**Background**

A warehouse operator runs its own lift trucks over two shifts, and its own fitters repair them. It wants an autonomous ride-on reach truck. The truck carries pallets between dock and racking by itself, and a driver on board can take over at any time, for a whole shift if need be.

**Goals**

- Carry 1,600 kg at a load centre of 600 mm, and lift it 4,600 mm in 20 s or less.
- Turn and stack in a 3,300 mm aisle with 800 x 1,200 mm pallets, entered from the short side. This includes 200 mm of clearance.
- Travel at 1.3 m/s or more, and climb 4 % ramps fully laden.
- Run 6 hours laden on one charge.
- Find its way without changes to the building.
- Let fitters change wheels and batteries on site.

**Constraints**

- Doorways and a mezzanine are 2,500 mm high. Under the mezzanine the forks must rise to 1,300 mm.
- The parking bay takes 3,000 x 1,600 mm, forks included. The floor allows 4,200 kg unladen.
- Bottom pallets stand on the floor 100 mm apart, so no part of the truck but the forks may enter the rack.
- Chargers are 48 V. Spare batteries come in DIN 43531 C cases, 1,223 x 283 x 784 mm, and are handled by a hoist.
- Existing attachments hook on to ISO 2328 class 2A, 407 mm over the lips.
- People walk in the same aisles: ISO 3691-1 and 3691-4 apply, and ISO 6055 for the driver's protection.
- The site is indoors and dry, with level concrete apart from the ramps.
- Volume is 150 trucks a year. The maker is a plate and welding shop. Its reamers end at 25 mm, and this volume doesn't justify injection moulds.

## Design

## What the aisle and the doors leave

The truck turns about the middle of its load axle. The aisle is therefore the tail's radius, plus the distance to the pallet's far corner, plus 200 mm. Height is the other squeeze: 4,600 mm of lift has to fold under a 2,500 mm door.

| Choice | Alternative | Why it loses |
|---|---|---|
| Driver sits sideways, in 552 mm between rear skirt and bulkhead | Facing forward, about 1,000 mm | Adds some 450 mm to the tail; the aisle grows from about 2,980 to 3,430 mm |
| Three-stage mast | Two stages | Even at 2,500 mm tall, the two travels reach only about 3,740 mm |
| Whole mast moves out | Fixed mast with scissors at the forks | Load stands 1,430 instead of 870 mm from the carriage rollers: 64 % more moment on the mast, and more pivots to maintain |
| Battery rolls out forward | Out through the side | Needs a side opening and over 1,200 mm of travel; forward, the reach drive pulls it |

The battery lies across the truck, between cab and mast. Its 1,223 mm fit the body's inner width of 1,254.

Drawn in, the fork face is at x 1,370 and the wheel hoods end at 1,823. The reach must exceed 453 mm to bring a pallet clear of the legs; 560 leaves 107. The legs stand 948 mm apart, so an 800 mm pallet also sinks between them.

## Keeping weight on the drive wheel

Laden, the truck weighs 3,700 + 1,600 = 5,300 kg. Three 100 mm ballast plates, about 280 kg, keep an estimated 600 kg on the drive wheel at full load and reach. Each load wheel then carries (5,300 - 600) / 2 x 9.81 = 23 kN. It runs on two sealed 6211 bearings. The 55 mm axle sees 23 kN x 38.5 mm / 16,300 mm³ = 54 MPa.

Drawing in about 2,840 kg of mast and load by 560 mm, over a wheelbase of 1,405, puts the drive wheel back at some 1,730 kg.

## Three lifts in the right order

Travels are 1,520 mm of free lift and twice 1,540 of mast. The free lift must go first, or the mast hits the mezzanine. Its single 70 mm bore moves the rated load at 2 x 1,952 kg x 9.81 / 38.5 cm² = 100 bar. The mast's two 45 mm bores need about 137 bar.

At full height the foot rollers still overlap the head rollers by 375 mm. The load, 971 mm ahead of the mast chains, and the forks make about 17 kN m. That gives 17 / 0.375 / 2 = 23 kN a roller, against 68 kN for the foot rollers and 60 for the head rollers. The middle stage's foot rollers can't pass the outer head rollers, so they go in after their stage, on bolted stubs. Two 16 mm dowels take a design load of 45 kN at 112 MPa.

Each mast chain carries 2,132 kg x 9.81 / 2 = 10.5 kN. BL634 breaks at 75 kN, a factor of 7.

## Tilt and side shift at the forks

The load centre lies 738 mm ahead of the tilt pivots. With the forks' own weight that makes 12.6 kN m, or 55 kN at the cylinder's 230 mm lever. With weight and side shift, each 30 mm pivot pin carries about 30 kN, at roughly 100 MPa in bending. The pins run in greased bronze bushes. Their bores exceed the shop's reamers, so they are bored in line after welding.

The fork frame slides on acetal at its top, back and lower faces. The weight puts 17.6 kN on the top face, and 11.4 kN m over 302 mm puts 38 kN on each of the other two. That is about 93 kN in all, or 19 kN at a friction of 0.2.

## What each axis needs and gets

| Axis | Needs | Has |
|---|---|---|
| Drive | 3.1 kN on a 4 % ramp (5,300 x 9.81 x 0.06) | 620 N m / 0.1715 m = 3.6 kN |
| Steering, standing, unladen | About 390 N m (0.5 x 20.5 kN x 38 mm) | 420 N m, 900 peak; the friction is a guess and the peak isn't in the motor's listing, so its maker must confirm it |
| Reach | About 1.4 kN of rolling drag at 5 % | 18.7 kN |
| Mast lift | 44 kN | 51 kN |
| Free lift | 19 kN | 31 kN |
| Tilt | 12.6 kN m | 14.3 kN m |
| Side shift | 19 kN | 23.8 kN |

The front reach rollers carry about 27 kN each, against 72. The drive motor, gearbox and slewing ring are bought. The ring's seat and both motor pilots are milled in one set-up after welding, which keeps the splined shaft in line and the steering gears at their backlash.

## Making 150 a year

| Pieces | Material | Process | What it asks of the shape |
|---|---|---|---|
| Chassis, guard, covers | S235, S355 | Laser or plasma cut, bent, welded | Flat plates; edges within reach broken 0.4 mm |
| Mast rails, legs | 25MnV, listed as S355 | Sawn mast channel | One section for all three mast stages; lips welded on |
| Ballast | S235 | Flame cut | Plain blocks on two rods |
| Load wheel hubs, drive rim | Ductile iron | Sand cast, turned | Stock only on turned faces |
| Axles, roller stubs | S355, C45 | Turned | Round, with shoulders |
| Pivot pins, bushes | 42CrMo4, phosphor bronze | Turned; pins hardened and ground | Run-out for the wheel, grease ways |
| Steering pinion | 16MnCr5 | Hobbed, case hardened | Keyed bore |
| Slide pads | Acetal | Laser cut | Flat, screws sunk |
| Dashboard, console | ABS | Vacuum formed | 3 degrees of draft, 12 mm radii, a raised tool each |
| Cup holder | PA12 | Sintered | Thin wall, no tool |

Also bought are cylinders, pump, valves, rollers, chains, forks, battery, seat, sensors and controllers.

## Seeing, stopping and wiring

A 3D lidar on the guard starts at z 2,196, above the lowered mast's 2,162, so it sees over the mast while travelling; the beacon hides about 6 degrees on the right. Two safety scanners watch from the rear bumper corners. The stop button and the scanners drop the main contactor, which closes the brake, and cut the valve supply, so lowering stops too.

Three hoses and a cable lie in an S under the battery. The lift hose ends at a manifold on the mast's foot. A hose from there to the free lift cylinder and the other three lines cross a 104 mm drum beside a mast chain sheave. The thickest hose bends at 60 mm there; its limit is 51. Its fixed corners turn at about 50 mm, so they need elbow fittings, which the model doesn't have yet.

## Building and repairing it

The chassis is welded and painted first. Load wheels, hydraulics, drive unit and ballast follow, then cab and guard, battery, reach carriage, the mast built as one unit, forks and bumper.

A load wheel slides off after the two screws of its cap. The drive wheel comes off five bolts and leaves downward, with the truck jacked up by about 300 mm.

For a battery change, the plugs and top stops come off and both drop pins leave the legs. One pin then couples the cradle to the reach carriage, which rolls it out to the hoist. There, one screw in each of two locks frees the battery from its cradle; a spare case needs the same two M10 threads. With its plug out the truck has no power, so an extension lead, not yet in the model, must come with it and feed the drive socket from the spare battery. It is to be 5 m of the truck's own 95 mm² cable, with cores for the pilot contacts and a half of the battery connector at each end. The hoist must also draw the battery back some 100 mm before it can pass the mast's ties.

## Check against the brief

- **1,600 kg at 600 mm, 4,600 mm lift:** travel met, and cylinders, rollers and chains carry the forces above. Each mast rail bends at 8.5 kN m / 95,600 mm³ = 89 MPa; its flanges under the rollers are still to be worked out, and stability to be tested on a tilting platform.
- **Lift in 20 s:** met on paper, 1,520 / 320 + 1,540 / 160 = 14.4 s.
- **Aisle 3,300 mm:** met, 1,780 + 999 + 200 = 2,979. For 800 mm pallets the forks latch one notch in, at 399 mm centres.
- **Doors 2,500 mm:** met, 2,256 over lidar and beacon.
- **Forks at 1,300 mm under the mezzanine:** met; the backrest's top is then at 2,224.
- **Bay and floor:** met, 2,695 x 1,435 mm and 3,700 kg.
- **Nothing but forks in the rack:** met, by 107 mm.
- **1.3 m/s and 4 % ramps:** met, 1.5 m/s and 3.6 kN.
- **6 hours:** to be tested. 48 V x 420 Ah = 20 kWh allows a mean of 3.4 kW.
- **Navigation without changes to the building:** to be tested.
- **Driver taking over, for a whole shift if need be:** seat, pedals, handwheel and mode switch are drawn; the changeover and a full shift at the controls are to be tested.
- **Battery case size, load wheel change:** met, 1,223 x 283 x 784 mm and two cap screws a wheel.
- **48 V chargers:** voltage met; their charging curve must suit a LiFePO4 battery, to be tested.
- **Drive wheel and battery change:** to be tested, for the jacking height, the extension lead and the hoist's path.
- **ISO 2328 class 2A:** met, 407 mm. The pallet camera and the backrest stand ahead of the bars' faces, so they come off before an attachment goes on.
- **ISO 6055:** slats leave 150 mm and braces divide the outer bays; impact to be tested.
- **ISO 3691-1 and 3691-4:** not met for travel with the reach carriage out until a safety switch limits its speed, nor for automatic moves forks first until the truck detects people there; the rest to be tested. Drawn in, on the level and tail first, the brake gives 7 kN and stops the truck in about 0.85 m once it bites, to which the distance run while scanner and brake respond must still be added; forks first, the drive wheel is lighter and it takes longer.

Weak spots, none of them settled; the model still lacks the safety switch and the detection of people that the first two call for:

- With the load fully out, 600 kg on the drive wheel gives only about 3 kN of grip, so the truck must creep. Before release it needs a safety switch that holds it to 0.3 m/s whenever the reach carriage is out; from that speed 3 kN stops 5,300 kg on the level in about 0.08 m. On a 4 % ramp the slope alone pulls 2.1 kN, so the controls must keep the carriage drawn in there, which is still to be designed.
- No safety scanner looks ahead of the fork tips. Automatic travel goes tail first, and forks-first moves need their own risk assessment. Before release, the truck must also detect people ahead of the forks and stop for them. Still to be worked out is where its scanners can stand: they must see past a carried pallet, and may not enter the rack.
- Side shift stalls at a pad friction of 23.8 / 93 = 0.26, which dry acetal on steel can exceed. Before release it needs a larger cylinder bore, or grease on all three faces (the lower one has no nipple yet) and a test at rated load.
- The 20 mm reach pin reaches about 420 MPa if the cylinder stalls at relief pressure. Tempered 42CrMo4 of this size yields at 750, so it survives a stall; fatigue from a stall at every stroke must be worked out before release, and a 25 mm pin fitted if it fails.

design.py (build123d, millimetres) builds the pieces and their assembly, and ends with product, the parts list, where each made piece names the folder of its shop programs. Part 1 of 7:

FILE: design.py
"""Autonomous ride-on reach truck, 1,600 kg, 4,600 mm lift.

x runs from the rear face of the body to the fork tips, y to the left, z up from the floor.
A size named _X, _Y or _Z is a span (from, to); spans in y are given for the left side.
Plates and frames are laid out on the truck's datums, as they lie in the welding jigs.
"""
import functools
import math

from build123d import *


UP, DOWN, FORE, AFT = Vector(0, 0, 1), Vector(0, 0, -1), Vector(1, 0, 0), Vector(-1, 0, 0)
LEFT, RIGHT = Vector(0, 1, 0), Vector(0, -1, 0)
SIDES = (1, -1)
PLAY = 0.3
EDGE_BREAK = 0.4  # x 45 degrees, on the cut edges that a hand meets

# Travel of the axes
REACH, MAST_LIFT, FREE_LIFT, SHIFT, TILT = 560, 1540, 1520, 60, (-2, 4)

# Cylinder bores and pressures in bar. At rated load the free lift moves at 100 bar and the mast at 137, so the free lift goes first.
REACH_BORE, MAST_BORE, FREE_BORE, TILT_BORE, SHIFT_BORE = 50, 45, 70, 70, 50
REACH_ROD, SHIFT_ROD, WORKING_BAR, RELIEF_BAR = 32, 25, 170, 180

# Body
BODY_Y, WALL, WALL_BEND = 635, 8, 16
INNER_Y = BODY_Y - WALL
BODY_Z = (60, 1404)
SKIRT_Y, SILL_Z, PILLAR_Z = 290, 365, 1325
REAR_LINE = [(0, SKIRT_Y), (0, 360, WALL_BEND), (89, 575, WALL_BEND), (131, BODY_Y, WALL_BEND), (962, BODY_Y)]
SIDE_FRONT = [(962, 208), (808, 945, 70), (912, 1028, 55), (885, 1290, 25), (612, 1354, 15), (575, BODY_Z[1], 25), (185, BODY_Z[1], 25), (150, PILLAR_Z)]
DOOR_S, ENTRY_S, PILLAR_S = 131, 162, 189  # along the rear facet
DOOR_T, DOOR_GAP, DOOR_TOP, DOOR_Y = 4, 4, 1050, 250
HINGE_S, HINGE_IN, HINGE_Z = 156, 20, (480, 860)
LOUVRE_W = 10
UPPER_LOUVRES = [((585 + 23 * k, 1300 - 24 * k), (755 + 3 * k, 1264 - 19 * k)) for k in range(5)]
LOWER_LOUVRES = [((232 + 3 * k, 914 - 19 * k), (324 + 23 * k, 894 - 24 * k)) for k in range(5)]
DOOR_LOUVRES = [(282 + 2.5 * k, 450 + 18.5 * k) for k in range(11)]
CORNER_Z, CORNER_S, CORNER_X = (173, 292), 165, 180
SIDE_DISC_AT, SIDE_DISC_D, SIDE_DISC_T = (442, 1255), 60, 6

# Frame
BASE_Z = (60, 85)
BOX_Y = (245, 260)
BEAM_X, BULKHEAD_X = (530, 560), (560, 568)
BULKHEAD_TOP = 1218
DRIVE_PLATE_Z = (445, 475)
LEG_X, LEG_Y, LEG_Z, LEG_WALL = (300, 1790), (474, 534), (85, 245), 18
LEG_MID = sum(LEG_Z) / 2
COVER_X, COVER_Y, COVER_Z = (863, 1487), 500, (75, 285)
LOAD_X, LOAD_D, LOAD_Y, LOAD_RIM = 1655, 300, (540, 635), 230
TYRE_GRIP = 0.08
LOAD_BEARING_Y, LOAD_BEARING = (549, 603), (55, 100, 21)  # two 6211, either side of the tyre's middle
BEARINGS_END = LOAD_BEARING_Y[1] + LOAD_BEARING[2]
AXLE_COLLAR, RING_SHOULDER, CAP_R, CAP_T = 8, 33, 41, 7
HUB_AT = (LOAD_X, LOAD_D / 2)
HOOD_R, HOOD_Y, HOOD_END, HOOD_NOTCH, CHEEK_T = 168, (513, INNER_Y), 2, 38, 8  # END and NOTCH are angles above the axle
STOP_T, BUFFER_H = 20, 18
FOOT_AT = (230, 570)
BALLAST_X, BALLAST_Y, BALLAST_T, BALLAST_COUNT = (165, 530), (268, 595), 100, 3  # keeps 600 kg on the drive wheel at full load and reach
BALLAST_RODS = [(360, 498), (480, 498)]

STEER_X, TYRE_D, TYRE_W, TYRE_BORE = 250, 343, 140, 267
AXLE_Z = TYRE_D / 2
MODULE, RING_TEETH, PINION_TEETH = 3, 110, 22
RING_Z, PINION_Z = (400, 442), (403, 440)
RING_PILOT, RING_RECESS, MOTOR_PILOT, STEERING_PILOT, PILOT_PLAY = 268, 2, 130, 80, 0.04  # seats of the drive plate, all cut in one set-up
PINION_ANGLE = 225
MOTOR_D, MOTOR_TOP, BRAKE_TOP, MOTOR_BOLTS_R = 200, 765, 830, 118
PUMP_AT, PUMP_Z, MOUNT_PITCH, MOUNT_H = (200, -400), 430, 80, 20
TANK_X, TANK_Y, TANK_Z, TANK_T, LID_T = (330, 560), (-612, -335), (245, 545), 3, 12
SUCTION_Z, SUCTION_D = 276, 40
FILTER_AT, BREATHER_AT, HATCH_AT, DRAIN_AT = (420, -410), (352, -357), (440, -535), (400, -400)
HATCH_D, HATCH_T, DRAIN_D, DRAIN_H = 110, 6, 36, 15
VALVE_X, VALVE_Y = (430, 545), (-220, 20)
PANEL_X, PANEL_Y, PANEL_Z = (550, 560), (-600, 60), (665, 920)
INVERTER_Y, INVERTER_Z = (-55, -245), 792
HOSE_WAY, REACH_HOSE_X, REACH_HOSE_Y, REACH_PORT_Z = (-298, 170), (460, 500), 130, 208
LOOP_X, LOOP_Y, HOSE_TRAY_T = (585, 825), (HOSE_WAY[0], -149, 0), 6  # the hoses' S under the battery
BATTERY_X, BATTERY_Y, BATTERY_Z = (580, 863), 611.5, (298, 1082)  # DIN 43531 C
CRADLE_X, CRADLE_Z, CRADLE_BAR_Y, TONGUE_Y = (572, 868), (288, BATTERY_Z[0]), (452, 472), (535, 585)  # it clears the leg covers
CRADLE_ROLLER_X, CRADLE_ROLLER_D, CRADLE_ROLLER_W = (600, 840), 40, 20
DROP_PIN_D, LOCK_PIN_AT, DRAW_PIN_AT, DRAW_ARM_Z = 20, (935, 560), (975, 560), (322, 334)
LOCK_T, PAD_T, TOP_STOP_T, TOP_STOP_X, TOP_STOP_Z = 8, 12, 20, (BATTERY_X[1], 897), (1030, 1100)
OUTLET_X, OUTLET_Y, OUTLET_Z = (BATTERY_X[1], 908), (-478, -420), (820, 870)
CONNECTOR_Y, CONNECTOR_Z, POLE_PITCH = -560, (1186, 1138), 24  # drive, charge

# Cab
WELL_X, WELL_Y, WELL_WAY_Z = 132, (265, 505), 590
FLOOR_Z, DECK_Z, MAT_T = (630, 634), (950, 956), 6
RISER_Y = (135, 75)
DECK_WAY, BULKHEAD_WAY = ((484, 580), (-595, -510)), ((-600, -510), (1100, 1202))
LINER_X, LINER_Y, LINER_Z = 272, (520, 600), (636, 1046)
CABINET_X, CABINET_Y = (157, 550), -500
SHELF_Z, SHELF_T = (1104, 1108), 4
CLEAT, CLEAT_L, CLEAT_PITCH, SHELF_CLEAT_T = 25, 260, 200, 12
SEAT_X, SEAT_TOP, SEAT_TAPER, SEAT_WAY = (92, 520), 1464, 40, (380, -160)
SKIN, SKIN_R, BLEND_R, DRAFT = 3, 12, 3, 0.052
DASH_X, DASH_RIM, DASH_TOP, DASH_EDGE, DASH_SLOPE = (122, 550), 599, 1415, 552, 0.305
POD_Y, DASH_Y, DASH_WAY = 263, 362, (505, 1167)
CONSOLE_X, CONSOLE_Y, CONSOLE_Z = (552, 862), (-626, 598), (1219, 1297)
WHEEL_AT, WHEEL_TILT, WHEEL_D, COLUMN = (222, 344, 1393), 30, 204, 72
COLUMN_T = 12  # of the bracket that the driver pulls himself up by
TRAY_X, TRAY_Z, TRAY_PITCH, TRAY_STEP, TRAY_T = (362, 532), (1257, 1375), 27, 25, 1.5
LEVER_AT, LEVER_TURN, LEVER_PITCH = (634, 102), -25, 46
STOP_AT, DIRECTION_AT = (782, -52), (592, 28)
GRAB_AT, GRAB_TURN, GRAB_L, GRAB_H, GRAB_D, GRAB_BEND = (795, -125), 140, 140, 48, 16, 26
STRAP_W, STRAP_T, STAY_AT, STAY_T = 36, 8, (290, -160), 6
STEM_D = 22  # M22 x 1.5 panel fitting
ARMREST_Z, ARMREST_AT, SLOPE_AT, BACK_AT, RIM_AT = 1332, (637, -345), (588, -68), (-153, 20), (466, 22)  # the covers' other screws
BOARD_AT, BOARD_SIZE, BOARD_HOLE_IN, STANDOFF_H = (700, 400), (160, 100), 5, 12

# Overhead guard
POST_X, POST_Y, POST_Z = (192, 312), (600, 612), (1180, 2145)
GUARD_X, GUARD_Y, GUARD_Z, GUARD_T = (66, 745), 637, (2070, 2173), 10
GUARD_CORNER, GUARD_JOINT, GUARD_FRONT_Z, ROOF_X, ROOF_T = (168, 537), 640, 2126, 235, 5
SLAT_COUNT, SLAT_PITCH, SLAT_T = 7, 156, 6  # openings of 150, ISO 6055
SLATS = [SLAT_PITCH * (k - (SLAT_COUNT - 1) / 2) for k in range(SLAT_COUNT)]
ROOF_WINDOW, ROOF_SLOTS = (160, 294), [(92, 140, 490), (166, 181, 490), (174, 182, 292)]
WEB_Y = (ROOF_WINDOW[1], ROOF_WINDOW[1] + 5)
LAMP_Y, LAMP_Z, SIDE_LAMP_AT, BEACON_AT = 397, 2134, (452, 2120), (127, -458)
LIDAR_AT, LIDAR_WAY_X, LIDAR_PLATE_T, SPACER_H, HEAT_PLATE_T = (175, 0), 104, 6, 12, 5
CAMERA_AT, CAMERA_TILT, CAMERA_Y = (8, 2082), 35, 41

# Bumper
BUMPER_Y, BUMPER_Z, BUMPER_T = 717.5, (92, 123), 4
BUMPER_X = (410, 1459)
BUMPER_LINE = [(BUMPER_X[0], BUMPER_Y), (33, BUMPER_Y, 116), (-242, 0, 1646), (33, -BUMPER_Y, 116), (BUMPER_X[0], -BUMPER_Y)]
TAB_L, TAB_H, TAB_T, TAB_PITCH = 70, 38, 6, 34
REAR_TAB_Y, SIDE_TAB_X, LEG_TAB_X = 250, (298, 480, 922), 1379
SCANNER_AT, SCANNER_WAY_Z = (63, 635), 192

CARRIAGE_Y, CARRIAGE_FLOOR_Z, CARRIAGE_BEAM_X = (442, 472), (70, 100), (845, 875)
REACH_ROLLER_X, UPRIGHT_TOP = (650, 1150), 587
REACH_CYLINDER_Y, REACH_EYE_X = 300, 70
PIN_D, PIN_PLAY, PIN_L, PIN_FLANGE_T, LUG_T, LUG_W, PIN_SCREW_R = 20, 0.1, 72, 6, 20, 60, 20

# Mast
RAIL_W, RAIL_H, RAIL_T = 145, 42, 14
RAIL_X, RAIL_Y = (998, 1013, 1028), (402, 345, 288)  # outer, middle, inner
RAIL_Z = ((100, 2162), (110, 2162), (110, 2080))
LIP_W, LIP_Z, LIP_BEVEL = 35, 245, 6
FOOT_ROLLER_Z, HEAD_ROLLER_Z, HEAD_ROLLER_D = 175, 2090, 100
COLLAR, STUB_D, STUB_L, BEARING_GRIP = 12, 45, 22, 0.03
STUB_FLANGE_D, STUB_FLANGE_T, STUB_BOLTS_R, STUB_DOWEL_D = 110, 10, 40, 16
INNER_FOOT_T, SHEAVE_WASHER_T, ADJUST, NUT_H = 30, 6, 30, 14.8
TIE_Y, TIE_INSIDE, TIE_FRONT = 440, 900, 1146
MAST_BLOCK_Z, MAST_SCREW_Z, SHIM_T = (520, 608), 552, 2
TOP_TIE_Z, MID_TIE_Z, LOW_TIE_Z, MAST_FOOT_Z = (2122, 2152), (1529, 1569), (1000, 1030), (100, 130)
CROWN_Z = (2122, 2162)
RAM_AT, RAM_D, RAM_TOP, ROD_TOP = (947, 368), 60, 1773, 1782
SHEAVE_AT, HANGER_T = (942, 232, 2050), 40
ARM_X, ARM_T = (925, RAIL_X[1]), 30
DUCT_AT, DUCT_W, DUCT_Z = (978, 78), 30, (1500, 900)
YOKE_X, YOKE_Z, YOKE_H = 948, (180, 1510), 90
RAM_PORT_Z, RAM_PORT_D, RAM_PORT_H = 152, 24, 12  # under the pistons
MANIFOLD_X, MANIFOLD_Y, MANIFOLD_TOP = (918, 946), 50, 170
SCREEN_X = (893, 897)
FREE_X, FREE_D, FREE_Z, FREE_HEAD_Z = 1078, 80, (135, 1040), (1055, 1135)
FREE_SHEAVE_Y, FREE_COLLAR_Z, ANCHOR_Z = 70, (900, 925), (150, 175)
INNER_TIE_Z, INNER_TIE_H = (135, 380, 800, 1970), 100
CARRIAGE_STOP_Y, CARRIAGE_STOP_T, OVERRUN = (196, 241), 30, 5

# Chains and hoses
CHAIN_D, CHAIN_W, CHAIN_PLATE, CHAIN_PIN = 18, 27.4, 3.2, 7.94  # BL634: height of its plates, length of its pins
SHEAVE_R, SHEAVE_W, SHEAVE_RIM, DRUM_R = 57, 42, 61, 52  # SHEAVE_R is that of the chain's pins; the tread is five pitches across
HOSE_D, LIFT_HOSE_D, MAST_CABLE_D = 12, 16, 10  # thermoplastic mast hose SAE 100R18, 210 bar: bores 6 and 10, least bend radii 32 and 51; the cable's is 50
LINE_PITCH, MAST_HOSE_Y, FREE_HOSE_Y, HOSE_RISE_X = 20, 156, -122, 906  # four lines lie side by side about these
CLAMP_L, CLAMP_W, CLAMP_H, CLAMP_PITCH = 106, 24, 26, 92

# Fork carriage and forks
CHEEK_Y, CROSS_X, CHEEK_ROLLER_Z = (206, 231), (1158, 1198), (175, 500)
SENSOR_BAR_X, SENSOR_BAR_Z = (1185, 1205), (635, 690)
PIVOT, TILT_PIN = (1232, 415), (1243, 185)
PIVOT_D, PIVOT_SCREW_R, PIVOT_RELIEF_R, NOSE_R, NOSE_SLOPE = 30, 22.5, 1, 33, 30
PIVOT_FLANGE_Y = sum(CHEEK_Y) / 2 + PIN_L / 2
BUSH_D, BUSH_GRIP, BUSH_GROOVE = 35, 0.07, (2, 0.8)  # the grease groove's width and depth
GREASE_WAY_L, GREASE_HOLE_D, NIPPLE_TAP_L = 46, 4, 7
TILT_PIN_D, TILT_PIN_L, TILT_BLOCK, TILT_RIB_Z, PIN_KEEPER_R = 25, 80, 35, (231, 256), 22
TILT_LUG_BORE, TILT_BLOCK_BORE = TILT_PIN_D - 0.02, TILT_PIN_D + 0.03
TILT_X, TILT_Y, TILT_Z, STRIP_T = (1268.7, 1293.7), 400, (130, 466), 6
PAD_L, BACK_PAD_W, SLIDE_SUNK = 780, 18, 1
BAR_X, BAR_Y, BAR_Z, BAR_H, LIP = (1300, 1330), 400, (96, 503), 100, (16, 13)  # ISO 2328 class 2A
SHIFT_AT, SHIFT_BARREL_Y, SHIFT_PIN_Y, SHIFT_PIN_D = (1290, 315), (-20, 200), -115, 25
SHIFT_HOOK_Y, HOOK_PLAY, NIPPLE_Y = (100, 340), 1.2, 320  # the play takes up the scatter of the plate's and the pads' thickness
KEEPER_Y, KEEPER_Z, KEEPER_PLAY = (110, 325), 119, 1.5
SELECTOR_X, SELECTOR_Y, SELECTOR_Z = (1080, CROSS_X[0]), (-190, -92), (170, 240)
TILT_PORTS, SHIFT_PORTS = [(-118, 182), (-118, 206)], [(-150, 194), (-174, 194)]  # in the selector's front face
EAR_Y, BACKREST_X, BACKREST_Z, BACKREST_T, BACKREST_RAIL_Z = 527, (1287, 1347), (325, 984), 8, 645
FORK_X, FORK_Y, FORK_W, FORK_Z, FORK_TOP = (1330, 1370, 2570), 266, 125, (20, 60), 550
FORK_HEEL, FORK_TAPER, FORK_TIP_T, HOOK_W, HOOK_H, FORK_PLAY = 25, 1800, 12, 100, 28, 0.5

# Materials and finishes
S235, S355, C45 = "mild steel S235", "structural steel S355", "steel C45"
BLUE, TRIM, GREY, DARK, BLACK = "#5a5f96 paint", "#666ca6 plastic", "#8c8c8c paint", "#483d39 paint", "black paint"


# ---------------------------------------------------------------- features

PIECES = {}
CUT, KEEP = Mode.SUBTRACT, Mode.INTERSECT
SKETCH_PLANES = {"X": Plane.YZ, "Y": Plane.XZ, "Z": Plane.XY}


def listed(name, facts):
    """Enters a piece in the list of pieces, and labels its solid."""
    PIECES[name] = facts

    def enter(build):
        @functools.cache
        def labelled(**sizes):
            part = build(**sizes)
            part.label = name
            return part
        return labelled
    return enter


def made(name, material, finish, **more):
    return listed(name, {"folder": name.lower().replace(" ", "_"), "material": material, "finish": finish, **more})


def bought(name, unit, finish, grams, **more):
    return listed(name, {"bought": unit, "finish": finish, "grams": grams, **more})


def around(middle, width):
    return middle - width / 2, middle + width / 2


def mirrored(half, axis=1):
    """An outline from its half: the other coordinate axis is the line of symmetry."""
    return [*half, *(tuple(-v if k == axis else v for k, v in enumerate(corner)) for corner in reversed(half))]


def rectangle(us, vs, r=0):
    return [(us[0], vs[0], r), (us[1], vs[0], r), (us[1], vs[1], r), (us[0], vs[1], r)]


def polar(radius, angle, centre=(0, 0)):
    return centre[0] + radius * math.cos(math.radians(angle)), centre[1] + radius * math.sin(math.radians(angle))


def outline(corners):
    """A face within corners (u, v), or (u, v, radius) where one is rounded."""
    points, edges, ends = [Vector(*corner[:2]) for corner in corners], [], []
    for k, (corner, point) in enumerate(zip(corners, points)):
        if len(corner) < 3 or not corner[2]:
            ends.append((point, None, point))
            continue
        back, on = (points[k - 1] - point).normalized(), (points[(k + 1) % len(points)] - point).normalized()
        half, radius = math.acos(back.dot(on)) / 2, corner[2]
        crown = point + (back + on).normalized() * (radius / math.sin(half) - radius)
        ends.append((point + back * radius / math.tan(half), crown, point + on * radius / math.tan(half)))
    for (start, crown, end), following in zip(ends, ends[1:] + ends[:1]):
        if crown is not None:
            edges.append(Edge.make_three_point_arc(start, crown, end))
        if (following[0] - end).length > 1e-6:
            edges.append(Edge.make_line(end, following[0]))
    return Face(Wire(edges))


def beside(line, distance):
    """The line moved to its left."""
    points = [Vector(*corner[:2]) for corner in line]
    normals = [UP.cross((b - a).normalized()) for a, b in zip(points, points[1:])]
    pairs = zip(points, normals[:1] + normals, normals + normals[-1:])
    return [tuple(p + (a + b) * (distance / (1 + a.dot(b))))[:2] for p, a, b in pairs]


def bent_section(line, t):
    """The section of a sheet that lies to the left of line; a corner's third number is its inside radius."""
    near, far = [line[0]], beside(line, t)
    for k in range(1, len(line) - 1):
        a, b, c = (Vector(*corner[:2]) for corner in line[k - 1:k + 2])
        turns_left, radius = (b - a).cross(c - b).Z * t > 0, line[k][2]
        near.append((*line[k][:2], radius + abs(t) * turns_left))
        far[k] = (*far[k], radius + abs(t) * (not turns_left))
    return [*near, line[-1], *reversed(far)]


def slab(axis, span, *outlines, mode=Mode.ADD):
    """Extrudes outlines over a span of "X" (drawn in y, z), "Y" (x, z), "Z" (x, y) or a plane's normal."""
    plane = SKETCH_PLANES.get(axis) if isinstance(axis, str) else axis
    low, high = sorted(-v if axis == "Y" else v for v in span)
    extrude([plane.offset(low) * outline(corners) for corners in outlines], high - low, plane.z_dir, mode=mode)


def block(xs, ys, zs, r=0, mode=Mode.ADD):
    slab("Z", zs, rectangle(xs, ys, r), mode=mode)


def slot(a, b, width):
    """The outline of a slot between two centres."""
    along = (Vector(*b) - Vector(*a)).normalized() * width / 2
    across = UP.cross(along)
    corners = (Vector(*a) - along - across, Vector(*b) + along - across, Vector(*b) + along + across, Vector(*a) - along + across)
    return [(p.X, p.Y, width / 2) for p in corners]


def rod(d, way, length, *starts, mode=Mode.ADD):
    extrude([Plane(start, z_dir=way) * Face(Wire.make_circle(d / 2)) for start in starts], length, way, mode=mode)


def bore(d, way, length, *starts):
    rod(d, way, length, *starts, mode=CUT)


def turned(profile, way=UP, *starts, mode=Mode.ADD):
    """Revolves a profile (radius, height) about an axis through each start."""
    solid = Solid.revolve(Plane.XZ * outline(profile), 360, Axis.Z)
    add([Plane(start, z_dir=way).location * solid for start in starts or [(0, 0, 0)]], mode=mode)


def gear_outline(teeth, centre, phase, backlash=0.2):
    """Involute teeth of 20 degrees, each flank through five points."""
    pitch = MODULE * teeth / 2
    base, root, tip = pitch * math.cos(math.radians(20)), pitch - 1.25 * MODULE, pitch + MODULE
    involute = lambda r: math.degrees(math.tan(math.acos(min(base / r, 1))) - math.acos(min(base / r, 1)))
    half = lambda r: 90 / teeth - math.degrees(backlash / 2 / pitch) + involute(pitch) - involute(r)
    flank = [root, *(max(base, root + 0.8) + (tip - max(base, root + 0.8)) * k / 3 for k in range(4))]
    return [polar(r, phase + 360 * n / teeth + side * half(r), centre) for n in range(teeth) for side in (-1, 1) for r in flank[::-side]]


def rounded_body(faces, inset):
    """A convex body within faces (point, outward normal), with rounded edges, inset from them."""
    core = Solid.make_box(4000, 4000, 4000, Plane((-2000, -2000, -1000)))
    for point, normal in faces:
        core = core.split(Plane(point, z_dir=normal).offset(-SKIN_R), Keep.BOTTOM)
    return core.offset_3d([], SKIN_R - inset, kind=Kind.ARC)


def blended(body, inset):
    """Blends the creases where rounded bodies meet."""
    body, normals = body.solid(), {}
    for face in body.faces():
        for edge in face.edges():
            normals.setdefault(edge, []).append(face.normal_at(edge @ 0.5))
    return body.fillet(BLEND_R + inset, [edge for edge, pair in normals.items() if pair[0].dot(pair[-1]) < 0.98])


def cut_edges(plate):
    """The edges of a plate's outline and openings, each with the face of the plate and the cut face that meet there. Small holes and those under screw heads are left out."""
    faces_at = {}
    for face in plate.faces():
        for edge in face.edges():
            faces_at.setdefault(edge, []).append(face)
    left_out = lambda edge: edge.is_closed and ((d := round(2 * edge.radius, 1)) < 14 or d in CLEARANCE.values())
    skin, edges = list(plate.faces().sort_by(SortBy.AREA)[-2:]), []
    for face in skin:
        for edge in face.edges():
            other, = (other for other in faces_at[edge] if other != face)
            angle = face.normal_at(edge @ 0.5).get_angle(other.normal_at(edge @ 0.5))
            if angle < 2 and other not in skin:
                skin.append(other)
            elif angle > 80 and not left_out(edge):
                edges.append((edge, face, other))
    return edges


def cross_edges(bar):
    """The outside edges of a bar's ends and of the flanks of its gaps, each with that face and the side that meet there."""
    along = max((FORE, LEFT, UP), key=bar.bounding_box().size.dot)
    ends = [face for face in bar.faces().filter_by(GeomType.PLANE) if abs(face.normal_at().dot(along)) > 0.999]
    meetings = [(edge, end, side) for end in ends for edge in end.outer_wire().edges() for side in bar.faces() if side != end and edge in side.edges()]
    return [(edge, end, side) for edge, end, side in meetings if not bar.is_inside(edge @ 0.5 + end.normal_at() - side.normal_at(edge @ 0.5)) and edge.geom_type == GeomType.LINE]


def break_edges(piece, size, edges=cut_edges):
    """Chamfers the cut edges of the piece being built; size 0 leaves it as it comes from the torch or the saw."""
    if size:
        chamfer([edge for edge, *_ in edges(piece.part)], size)


# ---------------------------------------------------------------- screws

PITCH = {3: 0.5, 4: 0.7, 5: 0.8, 6: 1, 8: 1.25, 10: 1.5, 12: 1.75, 16: 2, 20: 2.5, STEM_D: 1.5}
CLEARANCE = {3: 3.4, 4: 4.5, 5: 5.5, 6: 6.6, 8: 9, 10: 11, 12: 13.5, 16: 17.5, 20: 22}
CAP_HEAD = {3: 5.5, 4: 7, 5: 8.5, 6: 10, 8: 13, 10: 16, 12: 18, 16: 24, 20: 30}
KEY = {3: 2.5, 4: 3, 5: 4, 6: 5, 8: 6, 10: 8, 12: 10, 16: 14, 20: 17}
WASHER_T = 1.6
CAP, BUTTON, SUNK, HEX = "ISO4762", "ISO7380", "ISO10642", "ISO4017"


def thread(d, start, way, length, male=False):
    return {"male": male, "d": d, "pitch": PITCH[d], "from": tuple(Vector(start)), "to": tuple(Vector(start) + way * length)}


def tapped(d, way, depth, *starts):
    """Blind tapped holes, with the tap drill's run-on and point."""
    core, drilled = (d - PITCH[d]) / 2, depth + 2 * PITCH[d]
    turned([(0, 0), (d / 2, 0), (d / 2, depth), (core, depth), (core, drilled), (0, drilled + 0.6 * core)], way, *starts, mode=CUT)


class Screws:
    """A set of screws: the seats of their heads, the way they go in, and the thickness that they clamp.

    With both=True the set is repeated on the right side. Countersunk heads lie by sunk below the face."""

    def __init__(self, name, kind, d, length, grip, way, seats, both=False, sunk=0):
        self.name, self.kind, self.d, self.length, self.grip, self.sunk = name, kind, d, length, grip - sunk, sunk
        self.seats = [(Vector(seat) + way * sunk, way) for seat in seats]
        if both:
            self.seats += [(Vector(p.X, -p.Y, p.Z), Vector(w.X, -w.Y, w.Z)) for p, w in self.seats]
        self.head = {CAP: CAP_HEAD[d], BUTTON: 1.75 * d, SUNK: 2.24 * d if d < 16 else 2.1 * d, HEX: 1.5 * d}[kind]
        self.depth = length - self.grip + 2 * PITCH[d]
        PIECES[name] = {"bought": f"{kind} M{d}x{length}", "finish": "zinc steel"}
        if kind == SUNK and d > 12:
            PIECES[name].update(bought=f"countersunk socket screw DIN 7991 M{d} x {length} 10.9", grams=55, threads=[thread(d, (0, 0, (d - self.head) / 2), DOWN, length - (self.head - d) / 2, True)])

    def by_way(self):
        return [(Vector(way), [p for p, w in self.seats if tuple(w) == way]) for way in dict.fromkeys(tuple(w) for _, w in self.seats)]

    def clear(self):
        """Cuts their clearance holes in the piece being built."""
        r, head = CLEARANCE[self.d] / 2, self.head / 2
        mouth = [(head + self.sunk, -self.sunk), (r, head - r)] if self.kind == SUNK else [(r, 0)]
        for way, seats in self.by_way():
            turned([(0, -self.sunk), *mouth, (r, self.grip), (0, self.grip)], way, *seats, mode=CUT)

    def tap(self, through=0):
        """Cuts their threads: blind, or through a wall of the given thickness."""
        for way, seats in self.by_way():
            starts = [seat + way * self.grip for seat in seats]
            bore(self.d, way, through, *starts) if through else tapped(self.d, way, self.depth, *starts)

    def threads(self, count=None):
        """Their threads in a bought unit."""
        return [thread(self.d, seat + way * self.grip, way, self.depth) for seat, way in self.seats[:count]]

    def copies(self):
        screw = make_screw(self.kind, self.d, self.length, self.head)
        screw.label = self.name
        return [Plane(seat, z_dir=-way).location * screw for seat, way in self.seats]


@functools.cache
def make_screw(kind, d, length, head):
    r, h = d / 2, head / 2
    shank = [(0, -length), (r - 0.5, -length), (r, 0.5 - length)]
    top = {CAP: d, BUTTON: 0.55 * d, SUNK: 0, HEX: 0.625 * d}[kind]
    crown = {CAP: [(r, 0), (h, 0), (h, 0.9 * d), (h - 0.1 * d, d)], BUTTON: [(r, 0), (h, 0), (h, 0.1 * d), (0.78 * d, 0.24 * d), (0.4 * d, top)], SUNK: [(r, r - h), (h, 0)], HEX: [(r, 0), (r, top)]}[kind]
    key = KEY[d] if kind == CAP else 0.625 * d
    with BuildPart() as screw:
        turned([*shank, *crown, (0, top)])
        if kind == HEX:
            slab("Z", (0, top), [polar(head / math.sqrt(3), 60 * k) for k in range(6)])
        else:
            slab("Z", (top - (0.55 if kind == CAP else 0.35) * d, top), [polar(key / math.sqrt(3), 60 * k) for k in range(6)], mode=CUT)
    return screw.part


# ---------------------------------------------------------------- datums

INNER_LINE = [(*p, WALL_BEND + 2) for p in beside(REAR_LINE, -WALL)[1:-1]]
FACET_WAY = (Vector(*REAR_LINE[2][:2]) - Vector(*REAR_LINE[1][:2])).normalized()
FACET = Plane(REAR_LINE[1][:2], x_dir=FACET_WAY, z_dir=FACET_WAY.cross(UP))  # along, up, inward
CORNER = Plane(SCANNER_AT, x_dir=(-1, 1, 0), z_dir=UP)  # outward, across, up
CORNER_SECTION = Plane(SCANNER_AT, x_dir=CORNER.y_dir, z_dir=CORNER.x_dir)  # across, up, outward
CORNER_PLATE = (-105, -100)
PINION_AT = polar(MODULE * (RING_TEETH + PINION_TEETH) / 2, PINION_ANGLE, (STEER_X, 0))
DASH_FACE = Plane((0, DASH_EDGE, DASH_TOP), x_dir=FORE, z_dir=(0, -DASH_SLOPE, 1))
DISPLAY_FACE = Plane((639, 539, DASH_TOP), x_dir=(5, -3, 0), z_dir=(-3, -5, 8.3))
DISPLAY_AT, DISPLAY_SIZE = (166, -106), (184, 122)
CUP_FACE = Plane((700, -540, 1364), x_dir=(5, 0, -1), z_dir=(1, 0, 5))
SLOPE_FACE = Plane(DASH_FACE.origin, x_dir=FORE, z_dir=(0, -0.62, 1))  # of the console, next to the dashboard
CONSOLE_BACK = Plane((CONSOLE_X[0], 0, CONSOLE_Z[0]), x_dir=RIGHT, z_dir=(-1, 0, DRAFT))
DASH_RIM_FACE = Plane(DASH_FACE.origin, x_dir=FORE, z_dir=(0, -DRAFT, 1))
COLUMN_FACE = Plane(WHEEL_AT, x_dir=FORE, z_dir=(0, *polar(1, 90 + WHEEL_TILT)))
CAMERA_FACE = Plane((CAMERA_AT[0], 0, CAMERA_AT[1]), x_dir=(-math.sin(math.radians(CAMERA_TILT)), 0, -math.cos(math.radians(CAMERA_TILT))), z_dir=LEFT)
SWITCH_AT, BLANK_SWITCH, CUP_D = (490, -92), rectangle(around(432, 22), around(-96, 46), 4), 92
RAIL_MID = [x + RAIL_W / 2 for x in RAIL_X]
ROLLER_W = RAIL_Y[0] - RAIL_T - RAIL_Y[1] - COLLAR - 0.5
FREE_SHEAVE_Z = sum(FREE_HEAD_Z) / 2
LEVERS = [polar(LEVER_PITCH * k, LEVER_TURN, LEVER_AT) for k in range(4)]
GRAB_FEET = [GRAB_AT, polar(GRAB_L, GRAB_TURN, GRAB_AT)]
MOUNTS = [(PUMP_AT[0] + a * MOUNT_PITCH, PUMP_AT[1] + b * MOUNT_PITCH) for a in SIDES for b in SIDES]
BOARD_HOLES = [(a * (BOARD_SIZE[0] / 2 - BOARD_HOLE_IN), b * (BOARD_SIZE[1] / 2 - BOARD_HOLE_IN)) for a in (-1, 0, 1) for b in SIDES]
SUPPLY_PLUG, LEVER_PLUGS, OUTPUT_PLUGS = (52, -41), [(-60 + 15 * k, -42) for k in range(4)], [(x, 41) for x in (-62, -46, -30, -14, 14, 30, 46, 62)]
PEDALS = [(108, 440), (405, 490), (500, 490)]  # presence, brake, accelerator
FAN_AT, FAN_PITCH = (320, 850), 105
LIDAR_Z = GUARD_Z[1] + LIDAR_PLATE_T + SPACER_H + HEAT_PLATE_T
CLEATS = {"floor front": (BULKHEAD_X[0] - CLEAT / 2, 340), "floor rear": (WELL_X + 3 + CLEAT / 2, 395), "deck front": (BULKHEAD_X[0] - CLEAT / 2, -300),
          "deck side": (428, CLEAT / 2 - INNER_Y), "shelf": (712, INNER_Y - CLEAT / 2), "liner": (535, 862)}


def on(plane, u, v, w=0):
    return plane.from_local_coords((u, v, w))


def square(centre, du, dv):
    return [(centre[0] + a * du / 2, centre[1] + b * dv / 2) for a in SIDES for b in SIDES]


def at_z(z, points):
    return [(x, y, z) for x, y in points]


def at_y(y, points):
    return [(x, y, z) for x, z in points]


def at_x(x, points):
    return [(x, y, z) for y, z in points]


def along_x(cleat):
    return [(x, CLEATS[cleat][1]) for x in around(CLEATS[cleat][0], CLEAT_PITCH)]


def along_y(cleat):
    return [(CLEATS[cleat][0], y) for y in around(CLEATS[cleat][1], CLEAT_PITCH)]


TAB_Z = BUMPER_Z[1] + TAB_H / 2
rear_tab_screws = Screws("Rear tab screw, thread lock", BUTTON, 8, 16, TAB_T, FORE, at_x(-TAB_T, [(y, TAB_Z) for y in around(REAR_TAB_Y, TAB_PITCH)]), both=True)
side_tab_screws = Screws("Side tab screw, thread lock", BUTTON, 8, 16, TAB_T, RIGHT, at_y(BODY_Y + TAB_T, [(x, TAB_Z) for tab in SIDE_TAB_X for x in around(tab, TAB_PITCH)]), both=True)
leg_tab_screws = Screws("Leg tab screw", BUTTON, 8, 25, 15, RIGHT, at_y(INNER_Y + 15, [(x, TAB_Z) for x in around(LEG_TAB_X, TAB_PITCH)]), both=True)
hood_screws = Screws("Scanner hood screw, thread lock", BUTTON, 5, 10, 4, -CORNER.x_dir, [on(CORNER, CORNER_PLATE[1] + 4, b, 205) for b in (-42, 42)], both=True)
scanner_screws = Screws("Scanner screw", CAP, 4, 12, BUMPER_T, UP, [on(CORNER, 0, b, BUMPER_Z[1] - BUMPER_T) for b in (-17, 17)], both=True)
stop_screws = Screws("End stop screw", CAP, 10, 40, STOP_T, AFT, at_x(LEG_X[1] + STOP_T, [(497, z) for z in around(LEG_MID, LEG_Z[1] - LEG_Z[0] - LEG_WALL)]), both=True)
cap_screws = Screws("Wheel cap screw, thread lock", SUNK, 8, 25, LOAD_Y[1] - BEARINGS_END + 0.5, RIGHT, at_y(LOAD_Y[1], [(x, LOAD_D / 2) for x in around(LOAD_X, 24)]), both=True)
ring_screws = Screws("Slewing ring screw", CAP, 12, 50, 30 - RING_RECESS, DOWN, at_z(DRIVE_PLATE_Z[1], [polar(MOTOR_BOLTS_R, 22.5 + 45 * k, (STEER_X, 0)) for k in range(8)]))
gearbox_screws = Screws("Gearbox screw", CAP, 12, 35, 15, UP, at_z(RING_Z[0] - 15, [polar(148, 45 * k, (STEER_X, 0)) for k in range(8) if k != 6]))
wheel_bolts = Screws("Drive wheel bolt", HEX, 16, 45, 20, RIGHT, at_y(0, [polar(60, 90 + 72 * k, (STEER_X, AXLE_Z)) for k in range(5)]))
motor_screws = Screws("Drive motor screw", CAP, 10, 30, 15, DOWN, at_z(DRIVE_PLATE_Z[1] + 15, [polar(MOTOR_BOLTS_R + 4, 45 + 90 * k, (STEER_X, 0)) for k in range(4)]))
brake_screws = Screws("Brake screw", CAP, 8, 80, BRAKE_TOP - MOTOR_TOP, DOWN, at_z(BRAKE_TOP, [polar(62, 30 + 120 * k, (STEER_X, 0)) for k in range(3)]))
steering_screws = Screws("Steering motor screw", CAP, 8, 25, 12, DOWN, at_z(DRIVE_PLATE_Z[1] + 12, [polar(68, 90 * k, PINION_AT) for k in range(4)]))
pump_screws = Screws("Pump motor screw", CAP, 8, 20, 12, DOWN, at_z(PUMP_Z + MOUNT_H + 12, MOUNTS))
gear_pump_screws = Screws("Gear pump screw", CAP, 10, 30, 14, UP, at_z(PUMP_Z + MOUNT_H - 14, [(PUMP_AT[0], y) for y in around(PUMP_AT[1], 106.4)]))
tank_screws = Screws("Tank screw, thread lock", CAP, 8, 12, TANK_T, FORE, at_x(TANK_X[1] - TANK_T, [(y, TANK_Z[1] + 28) for y in (TANK_Y[0] + 40, TANK_Y[1] - 40)]))
filter_screws = Screws("Filter screw, thread seal", CAP, 8, 20, 10, DOWN, at_z(TANK_Z[1] + 10, [(x, FILTER_AT[1]) for x in around(FILTER_AT[0], 104)]))
hatch_screws = Screws("Tank cover screw, thread seal", CAP, 6, 16, HATCH_T, DOWN, at_z(TANK_Z[1] + HATCH_T, [polar(HATCH_D / 2 + 11, 60 * k, HATCH_AT) for k in range(6)]))
valve_screws = Screws("Valve block screw", CAP, 8, 25, 12, DOWN, at_z(DRIVE_PLATE_Z[1] + 12, square((sum(VALVE_X) / 2, sum(VALVE_Y) / 2), 80, 268)))
panel_screws = Screws("Panel screw", CAP, 8, 20, 10, FORE, at_x(PANEL_X[0], square((sum(PANEL_Y) / 2, sum(PANEL_Z) / 2), 630, 225)))
inverter_screws = Screws("Inverter screw", CAP, 6, 16, 8, FORE, at_x(PANEL_X[0] - 8, [p for y in INVERTER_Y for p in square((y, INVERTER_Z), 130, 205)]))
STEERING_INVERTER_AT, CONTACTOR_AT, FUSE_AT = (-410, INVERTER_Z), (-535, 760), (-535, 850)
STEERING_FUSE_AT = (-515, 690)
switchgear_screws = Screws("Switchgear screw", CAP, 6, 16, 8, FORE, at_x(PANEL_X[0] - 8, [*square(STEERING_INVERTER_AT, 90, 165), *((y, z) for c, z in (CONTACTOR_AT, FUSE_AT) for y in around(c, 96)),
                                                                                                *((y, STEERING_FUSE_AT[1]) for y in around(STEERING_FUSE_AT[0], 60))]))
fan_screws = Screws("Fan screw", CAP, 4, 35, 25, RIGHT, at_y(37 - INNER_Y, square(FAN_AT, FAN_PITCH, FAN_PITCH)))
HORN_AT, CHARGER_AT = (380, 545), (400, 575)
horn_screws = Screws("Horn screw, thread lock", CAP, 8, 16, 4, DOWN, [(HORN_AT[0] + 60, 170, DRIVE_PLATE_Z[1] + 4)])
charger_screws = Screws("Charging plate screw", CAP, 8, 20, 12, RIGHT, at_y(BODY_Y + 12, [(x, CHARGER_AT[1]) for x in around(CHARGER_AT[0], 190)]))
contact_screws = Screws("Contact screw", SUNK, 5, 12, 5, RIGHT, at_y(BODY_Y + 17, square(CHARGER_AT, 120, 50)))
floor_screws = Screws("Floor screw, thread lock", BUTTON, 6, 16, 4, DOWN, at_z(FLOOR_Z[1], along_y("floor front") + along_y("floor rear")))
pedal_screws = Screws("Pedal screw", BUTTON, 5, 10, 4, UP, at_z(FLOOR_Z[0], [(x, y) for x, c in PEDALS for y in around(c, 60)]))
deck_screws = Screws("Deck screw", BUTTON, 6, 16, 6, DOWN, at_z(DECK_Z[1], along_y("deck front") + along_x("deck side")))
riser_screws = Screws("Riser screw, thread lock", BUTTON, 4, 10, 6, DOWN, at_z(DECK_Z[1], [(x, 52) for x in (60, 538)]))
seat_screws = Screws("Seat screw, thread lock", CAP, 8, 20, 6, UP, at_z(DECK_Z[0], square((sum(SEAT_X) / 2, -160), 300, 300)))
cabinet_screws = Screws("Cabinet screw, thread lock", BUTTON, 6, 8, 2, DOWN, at_z(DECK_Z[1] + 2, [(x, CABINET_Y + 20) for x in (190, 350, 510)]))
CONVERTER_AT = (400, -552)
converter_screws = Screws("Converter screw, thread lock", CAP, 5, 10, 4, DOWN, at_z(DECK_Z[1] + 4, square(CONVERTER_AT, 140, 60)))
liner_screws = Screws("Liner screw, thread lock", BUTTON, 6, 10, 2, LEFT, [*at_y(LINER_Y[0], [(96, 703), (96, 1001)]), *at_y(LINER_Y[1], along_y("liner"))])
door_screws = Screws("Door screw, thread lock", BUTTON, 6, 10, DOOR_T, FORE, at_x(0, [(68, 862), (88, 703)]))
shelf_screws = Screws("Shelf screw, thread lock", CAP, 6, 16, SHELF_T, DOWN, at_z(SHELF_Z[1], along_x("shelf")), both=True)
CONTROLLERS = {"navigation": ((700, -450), 190, 170, 70), "safety": ((700, -210), 130, 100, 85), "switch": ((700, -60), 130, 90, 40)}
controller_screws = Screws("Controller screw, thread lock", CAP, 4, 8, 4, DOWN, at_z(SHELF_Z[1] + 4, [p for centre, length, width, _ in CONTROLLERS.values() for p in square(centre, length + 16, width - 24)]))
board_screws = Screws("Board screw", CAP, 3, 8, 1.6, DOWN, [(BOARD_AT[0] + x, BOARD_AT[1] + y, SHELF_Z[0] + STANDOFF_H + 1.6) for x, y in BOARD_HOLES])
lever_plate_screws = Screws("Lever plate screw", BUTTON, 6, 16, 2 + SKIN, DOWN, at_z(CONSOLE_Z[1] + 2, [(600, 172), (690, 190)]))
strap_screws = Screws("Strap screw", BUTTON, 6, 25, 2 + SKIN + STRAP_T, DOWN, [(600, 88, CONSOLE_Z[1] + 2)])
stay_screws = Screws("Dashboard screw, nylon patch", BUTTON, 6, 12, SKIN + WASHER_T, -DASH_FACE.z_dir, [on(DASH_FACE, *STAY_AT, WASHER_T)])
console_screws = Screws("Console screw", BUTTON, 6, 25, SKIN + WASHER_T + STRAP_T, DOWN, at_z(CONSOLE_Z[1] + WASHER_T, [(765, -320)]))
COVER_GRIP = SKIN + WASHER_T
armrest_screws = Screws("Armrest screw, nylon patch", BUTTON, 6, 16, COVER_GRIP, DOWN, [(*ARMREST_AT, ARMREST_Z + WASHER_T)])
slope_screws = Screws("Console slope screw, nylon patch", BUTTON, 6, 12, COVER_GRIP, -SLOPE_FACE.z_dir, [on(SLOPE_FACE, *SLOPE_AT, WASHER_T)])
back_screws = Screws("Console back screw, nylon patch", BUTTON, 6, 12, COVER_GRIP, -CONSOLE_BACK.z_dir, [on(CONSOLE_BACK, *BACK_AT, WASHER_T)])
rim_screws = Screws("Dashboard rim screw, nylon patch", BUTTON, 6, 12, COVER_GRIP, -DASH_RIM_FACE.z_dir, [on(DASH_RIM_FACE, *RIM_AT, WASHER_T)])
grab_screws = Screws("Grab bar screw", CAP, 8, 25, SKIN + STRAP_T, UP, at_z(CONSOLE_Z[1] - SKIN - STRAP_T, GRAB_FEET))
display_screws = Screws("Display screw", CAP, 4, 8, SKIN, DISPLAY_FACE.z_dir, [on(DISPLAY_FACE, u, v, -SKIN) for u, v in square(DISPLAY_AT, 130, 80)])

tray_screws = Screws("Tray screw", BUTTON, 6, 16, TRAY_T + SKIN, LEFT, at_y(DASH_Y - TRAY_T, [(x, 1335) for x in (385, 445)]))
post_screws = Screws("Post screw", CAP, 12, 25, 12, LEFT, at_y(POST_Y[0], square((sum(POST_X) / 2, 1292), 78, 165)), both=True)
guard_screws = Screws("Guard screw", CAP, 10, 25, 12, LEFT, at_y(POST_Y[0], square((sum(POST_X) / 2, 2107), 94, 42)), both=True)
handle_screws = Screws("Handle screw", CAP, 8, 20, 8, LEFT, at_y(POST_Y[0] - 8, [(222, z) for z in (1632, 1818)]))
screen_plate_screws = Screws("Terminal plate screw, thread lock", BUTTON, 6, 12, 4, LEFT, at_y(POST_Y[0] - 4, [(368, 1925), (356, 2000)]))
column_screws = Screws("Column screw, thread lock", CAP, 5, 20, COLUMN_T, -COLUMN_FACE.z_dir, [on(COLUMN_FACE, u, 0, -COLUMN) for u in (-24, 24)])
lamp_screws = Screws("Rear lamp screw, thread lock", CAP, 8, 16, ROOF_T, DOWN, [(106, LAMP_Y, GUARD_Z[1])], both=True)
side_lamp_screws = Screws("Side lamp screw", CAP, 8, 20, GUARD_T, LEFT, at_y(GUARD_Y - GUARD_T, [(x, SIDE_LAMP_AT[1]) for x in around(SIDE_LAMP_AT[0], 44)]), both=True)
beacon_screws = Screws("Beacon screw", BUTTON, 4, 12, 6, DOWN, at_z(GUARD_Z[1] + 6, [polar(33, 120 * k, BEACON_AT) for k in range(3)]))
lidar_plate_screws = Screws("Lidar plate screw, thread lock", SUNK, 5, 12, LIDAR_PLATE_T, DOWN, at_z(GUARD_Z[1] + LIDAR_PLATE_T, square((195, 0), 36, 160)))
spacer_screws = Screws("Lidar spacer screw", CAP, 4, 22, SPACER_H + HEAT_PLATE_T, DOWN, at_z(LIDAR_Z, square(LIDAR_AT, 70, 70)))
lidar_screws = Screws("Lidar screw", CAP, 4, 10, HEAT_PLATE_T, UP, at_z(LIDAR_Z - HEAT_PLATE_T, square(LIDAR_AT, 48, 36)))
camera_bracket_screws = Screws("Camera bracket screw, thread lock", BUTTON, 6, 12, 4, FORE, at_x(GUARD_X[0] - 4, square((0, 2141), 54, 38)))
camera_screws = Screws("Camera screw", BUTTON, 6, 16, 6, RIGHT, [(CAMERA_AT[0], CAMERA_Y + 6, CAMERA_AT[1])], both=True)
lock_screws = Screws("Battery lock screw, thread lock", CAP, 10, 25, LOCK_T, AFT, at_x(BATTERY_X[1] + LOCK_T, [(sum(TONGUE_Y) / 2, BATTERY_Z[0] + 45)]), both=True)
lock_foot_screws = Screws("Lock foot screw, thread lock", CAP, 10, 16, LOCK_T, DOWN, [(BATTERY_X[1] + 36, sum(TONGUE_Y) / 2, BATTERY_Z[0] + LOCK_T)], both=True)
top_stop_screws = Screws("Battery stop screw, thread lock", CAP, 10, 30, TOP_STOP_T, LEFT, at_y(INNER_Y - PAD_T - TOP_STOP_T, [(sum(TOP_STOP_X) / 2, z) for z in around(sum(TOP_STOP_Z) / 2, 38)]), both=True)
SHELF_LIP_X = CONSOLE_X[1] - 2
connector_screws = Screws("Battery socket screw, thread lock", CAP, 4, 10, 4, AFT, at_x(SHELF_LIP_X + 4, [(y, z) for z in CONNECTOR_Z for y in around(CONNECTOR_Y, 88)]))
mast_foot_screws = Screws("Mast foot screw", CAP, 16, 55, 30, DOWN, at_z(MAST_FOOT_Z[1], [(904, y) for y in (90, 225)]), both=True)
mast_block_screws = Screws("Mast block screw", CAP, 20, 60, 30 + SHIM_T, RIGHT, at_y(CARRIAGE_Y[1], [(x, MAST_SCREW_Z) for x in (1040, 1120)]), both=True)
cover_screws = Screws("Upright cover screw, thread lock", BUTTON, 6, 16, 4, DOWN, at_z(UPRIGHT_TOP + 4, [(x, sum(CARRIAGE_Y) / 2) for x in (920, 1160)]), both=True)
ram_foot_screws = Screws("Ram foot screw, thread lock", SUNK, 12, 45, 30, UP, [(*RAM_AT, MAST_FOOT_Z[0])], both=True)
ram_head_screws = Screws("Ram head screw, thread lock", HEX, 12, 80, 60, DOWN, [(*RAM_AT, ROD_TOP + 60)], both=True)
roller_screws = Screws("Roller stub screw, thread lock", SUNK, 16, 40, RAIL_T, LEFT, [(RAIL_MID[0], RAIL_Y[1] - RAIL_T, FOOT_ROLLER_Z)], both=True)
FOOT_STUB_AT = (RAIL_MID[0], FOOT_ROLLER_Z)
STUB_DOWELS = [polar(STUB_BOLTS_R, angle, FOOT_STUB_AT) for angle in (90, 270)]
flange_screws = Screws("Stub flange screw, thread lock", SUNK, 12, 25, RAIL_T, LEFT, at_y(RAIL_Y[1] - RAIL_T, [polar(STUB_BOLTS_R, 45 + 90 * k, FOOT_STUB_AT) for k in range(4)]), both=True)
carriage_stop_screws = Screws("Carriage stop screw, thread lock", SUNK, 12, 45, CARRIAGE_STOP_T, AFT,
                              at_x(RAIL_X[2] + CARRIAGE_STOP_T, [(sum(CARRIAGE_STOP_Y) / 2, z) for z in around(INNER_TIE_Z[3] + INNER_TIE_H / 2, 50)]), both=True)
manifold_screws = Screws("Manifold screw, thread lock", CAP, 6, 50, MANIFOLD_TOP - MAST_FOOT_Z[1], DOWN, [(sum(MANIFOLD_X) / 2, 25, MANIFOLD_TOP)], both=True)
duct_screws = Screws("Duct screw", SUNK, 8, 60, 40, DOWN, [(*DUCT_AT, CROWN_Z[1])], both=True)
screen_screws = Screws("Screen screw, thread lock", BUTTON, 8, 20, 4, FORE, at_x(SCREEN_X[0], [(y, sum(LOW_TIE_Z) / 2) for y in (80, 250)]), both=True)
free_foot_screws = Screws("Free lift foot screw, thread lock", CAP, 12, 45, INNER_FOOT_T, UP, [(FREE_X, 0, FREE_Z[0] - INNER_FOOT_T)])
free_head_screws = Screws("Free lift head screw, thread lock", CAP, 12, 100, 80, DOWN, [(FREE_X, 0, FREE_HEAD_Z[1])])
SHEAVE_END = SHEAVE_W / 2 + SHEAVE_WASHER_T
mast_sheave_screws = Screws("Mast sheave screw, thread lock", SUNK, 8, 20, SHEAVE_WASHER_T + 0.5, LEFT, [(SHEAVE_AT[0], SHEAVE_AT[1] - SHEAVE_END, SHEAVE_AT[2])], both=True)
free_sheave_screws = Screws("Free lift sheave screw, thread lock", SUNK, 8, 20, SHEAVE_WASHER_T + 0.5, RIGHT, [(FREE_X, FREE_SHEAVE_Y + SHEAVE_END, FREE_SHEAVE_Z)], both=True)
tilt_cylinder_screws = Screws("Tilt cylinder screw", CAP, 10, 30, 12, AFT, at_x(CROSS_X[1] + 12, square((0, TILT_PIN[1]), 108, 72)))
pin_keeper_screws = Screws("Pin keeper screw, thread lock", CAP, 8, 16, 2, RIGHT, [(TILT_PIN[0], TILT_PIN_L / 2 + 2, TILT_PIN[1] - PIN_KEEPER_R)], both=True)
strip_screws = Screws("Wear strip screw", SUNK, 5, 16, STRIP_T, AFT, at_x(TILT_X[1] + STRIP_T, [(y, z) for y in (-290, 0, 290) for z in (TILT_Z[0] + 25, TILT_Z[1] - 25)]), sunk=SLIDE_SUNK)
top_pad_screws = Screws("Top pad screw", SUNK, 5, 12, STRIP_T, DOWN, at_z(TILT_Z[1] + STRIP_T, [(sum(TILT_X) / 2, y) for y in (90, 330)]), both=True, sunk=SLIDE_SUNK)
back_pad_screws = Screws("Back pad screw", SUNK, 5, 16, STRIP_T, FORE, at_x(TILT_X[0] - STRIP_T, [(180 * k, TILT_Z[1] - BACK_PAD_W / 2) for k in range(-2, 3)]), sunk=SLIDE_SUNK)
shift_screws = Screws("Shift cylinder screw", CAP, 12, 35, 12, AFT, at_x(TILT_X[1] + 12, square((sum(SHIFT_BARREL_Y) / 2, SHIFT_AT[1]), 160, 100)))
keeper_screws = Screws("Keeper screw, thread lock", SUNK, 10, 50, 30, AFT, at_x(BAR_X[1], [(y, KEEPER_Z) for y in KEEPER_Y]), both=True)
selector_screws = Screws("Selector screw", CAP, 8, 55, 40, AFT, at_x(CROSS_X[1], [(y, SELECTOR_Z[1] - 10) for y in around(sum(SELECTOR_Y) / 2, 60)]))
backrest_screws = Screws("Backrest bolt, thread lock", HEX, 12, 30, BACKREST_T, RIGHT, at_y(EAR_Y + BACKREST_T, [(sum(BAR_X) / 2, z) for z in (348, 458)]), both=True)
reach_pin_screws = Screws("Reach pin screw, thread lock", CAP, 6, 16, PIN_FLANGE_T, LEFT, at_y(REACH_CYLINDER_Y - PIN_L / 2 - PIN_FLANGE_T, [(REACH_EYE_X, LEG_MID - PIN_SCREW_R)]))
reach_rod_screws = Screws("Reach rod screw, thread lock", CAP, 16, 60, 30, AFT, [(CARRIAGE_BEAM_X[1], REACH_CYLINDER_Y, LEG_MID)])
# Hose clamps: across the lines, along them, off the mounting face
CLAMP_FACES = [Plane(spot, x_dir=row, z_dir=way) for spot, row, way in (
    ((BEAM_X[1] + 18, LOOP_Y[0] - CLAMP_H / 2, HOSE_WAY[1]), UP, LEFT), ((CARRIAGE_BEAM_X[0] - 20, LOOP_Y[2] + CLAMP_H / 2, HOSE_WAY[1]), UP, RIGHT),
    ((TIE_INSIDE, MAST_HOSE_Y, sum(MID_TIE_Z) / 2), LEFT, FORE), ((RAIL_X[1], MAST_HOSE_Y, INNER_TIE_Z[1] + INNER_TIE_H / 2), LEFT, AFT), ((RAIL_X[2], FREE_HOSE_Y, INNER_TIE_Z[2] + INNER_TIE_H / 2), RIGHT, FORE))]
tray_clamp_screws, bracket_clamp_screws, tie_clamp_screws, low_clamp_screws, high_clamp_screws = (
    Screws(f"{name} clamp screw, thread lock", CAP, 6, 35, CLAMP_H, -face.z_dir, [on(face, u, 0, CLAMP_H) for u in around(0, CLAMP_PITCH)])
    for name, face in zip(("Tray", "Bracket", "Tie", "Low", "High"), CLAMP_FACES))
tilt_pin_screws = Screws("Tilt pin screw, thread lock", CAP, 6, 16, PIN_FLANGE_T, RIGHT, [(PIVOT[0] + PIVOT_SCREW_R, PIVOT_FLANGE_Y + PIN_FLANGE_T, PIVOT[1])], both=True)
PALLET_CAMERA_AT, REACH_ENCODER_AT, LIFT_ENCODER_AT = (0, 160), (720, 160), (1178, -sum(CARRIAGE_Y) / 2, 450)
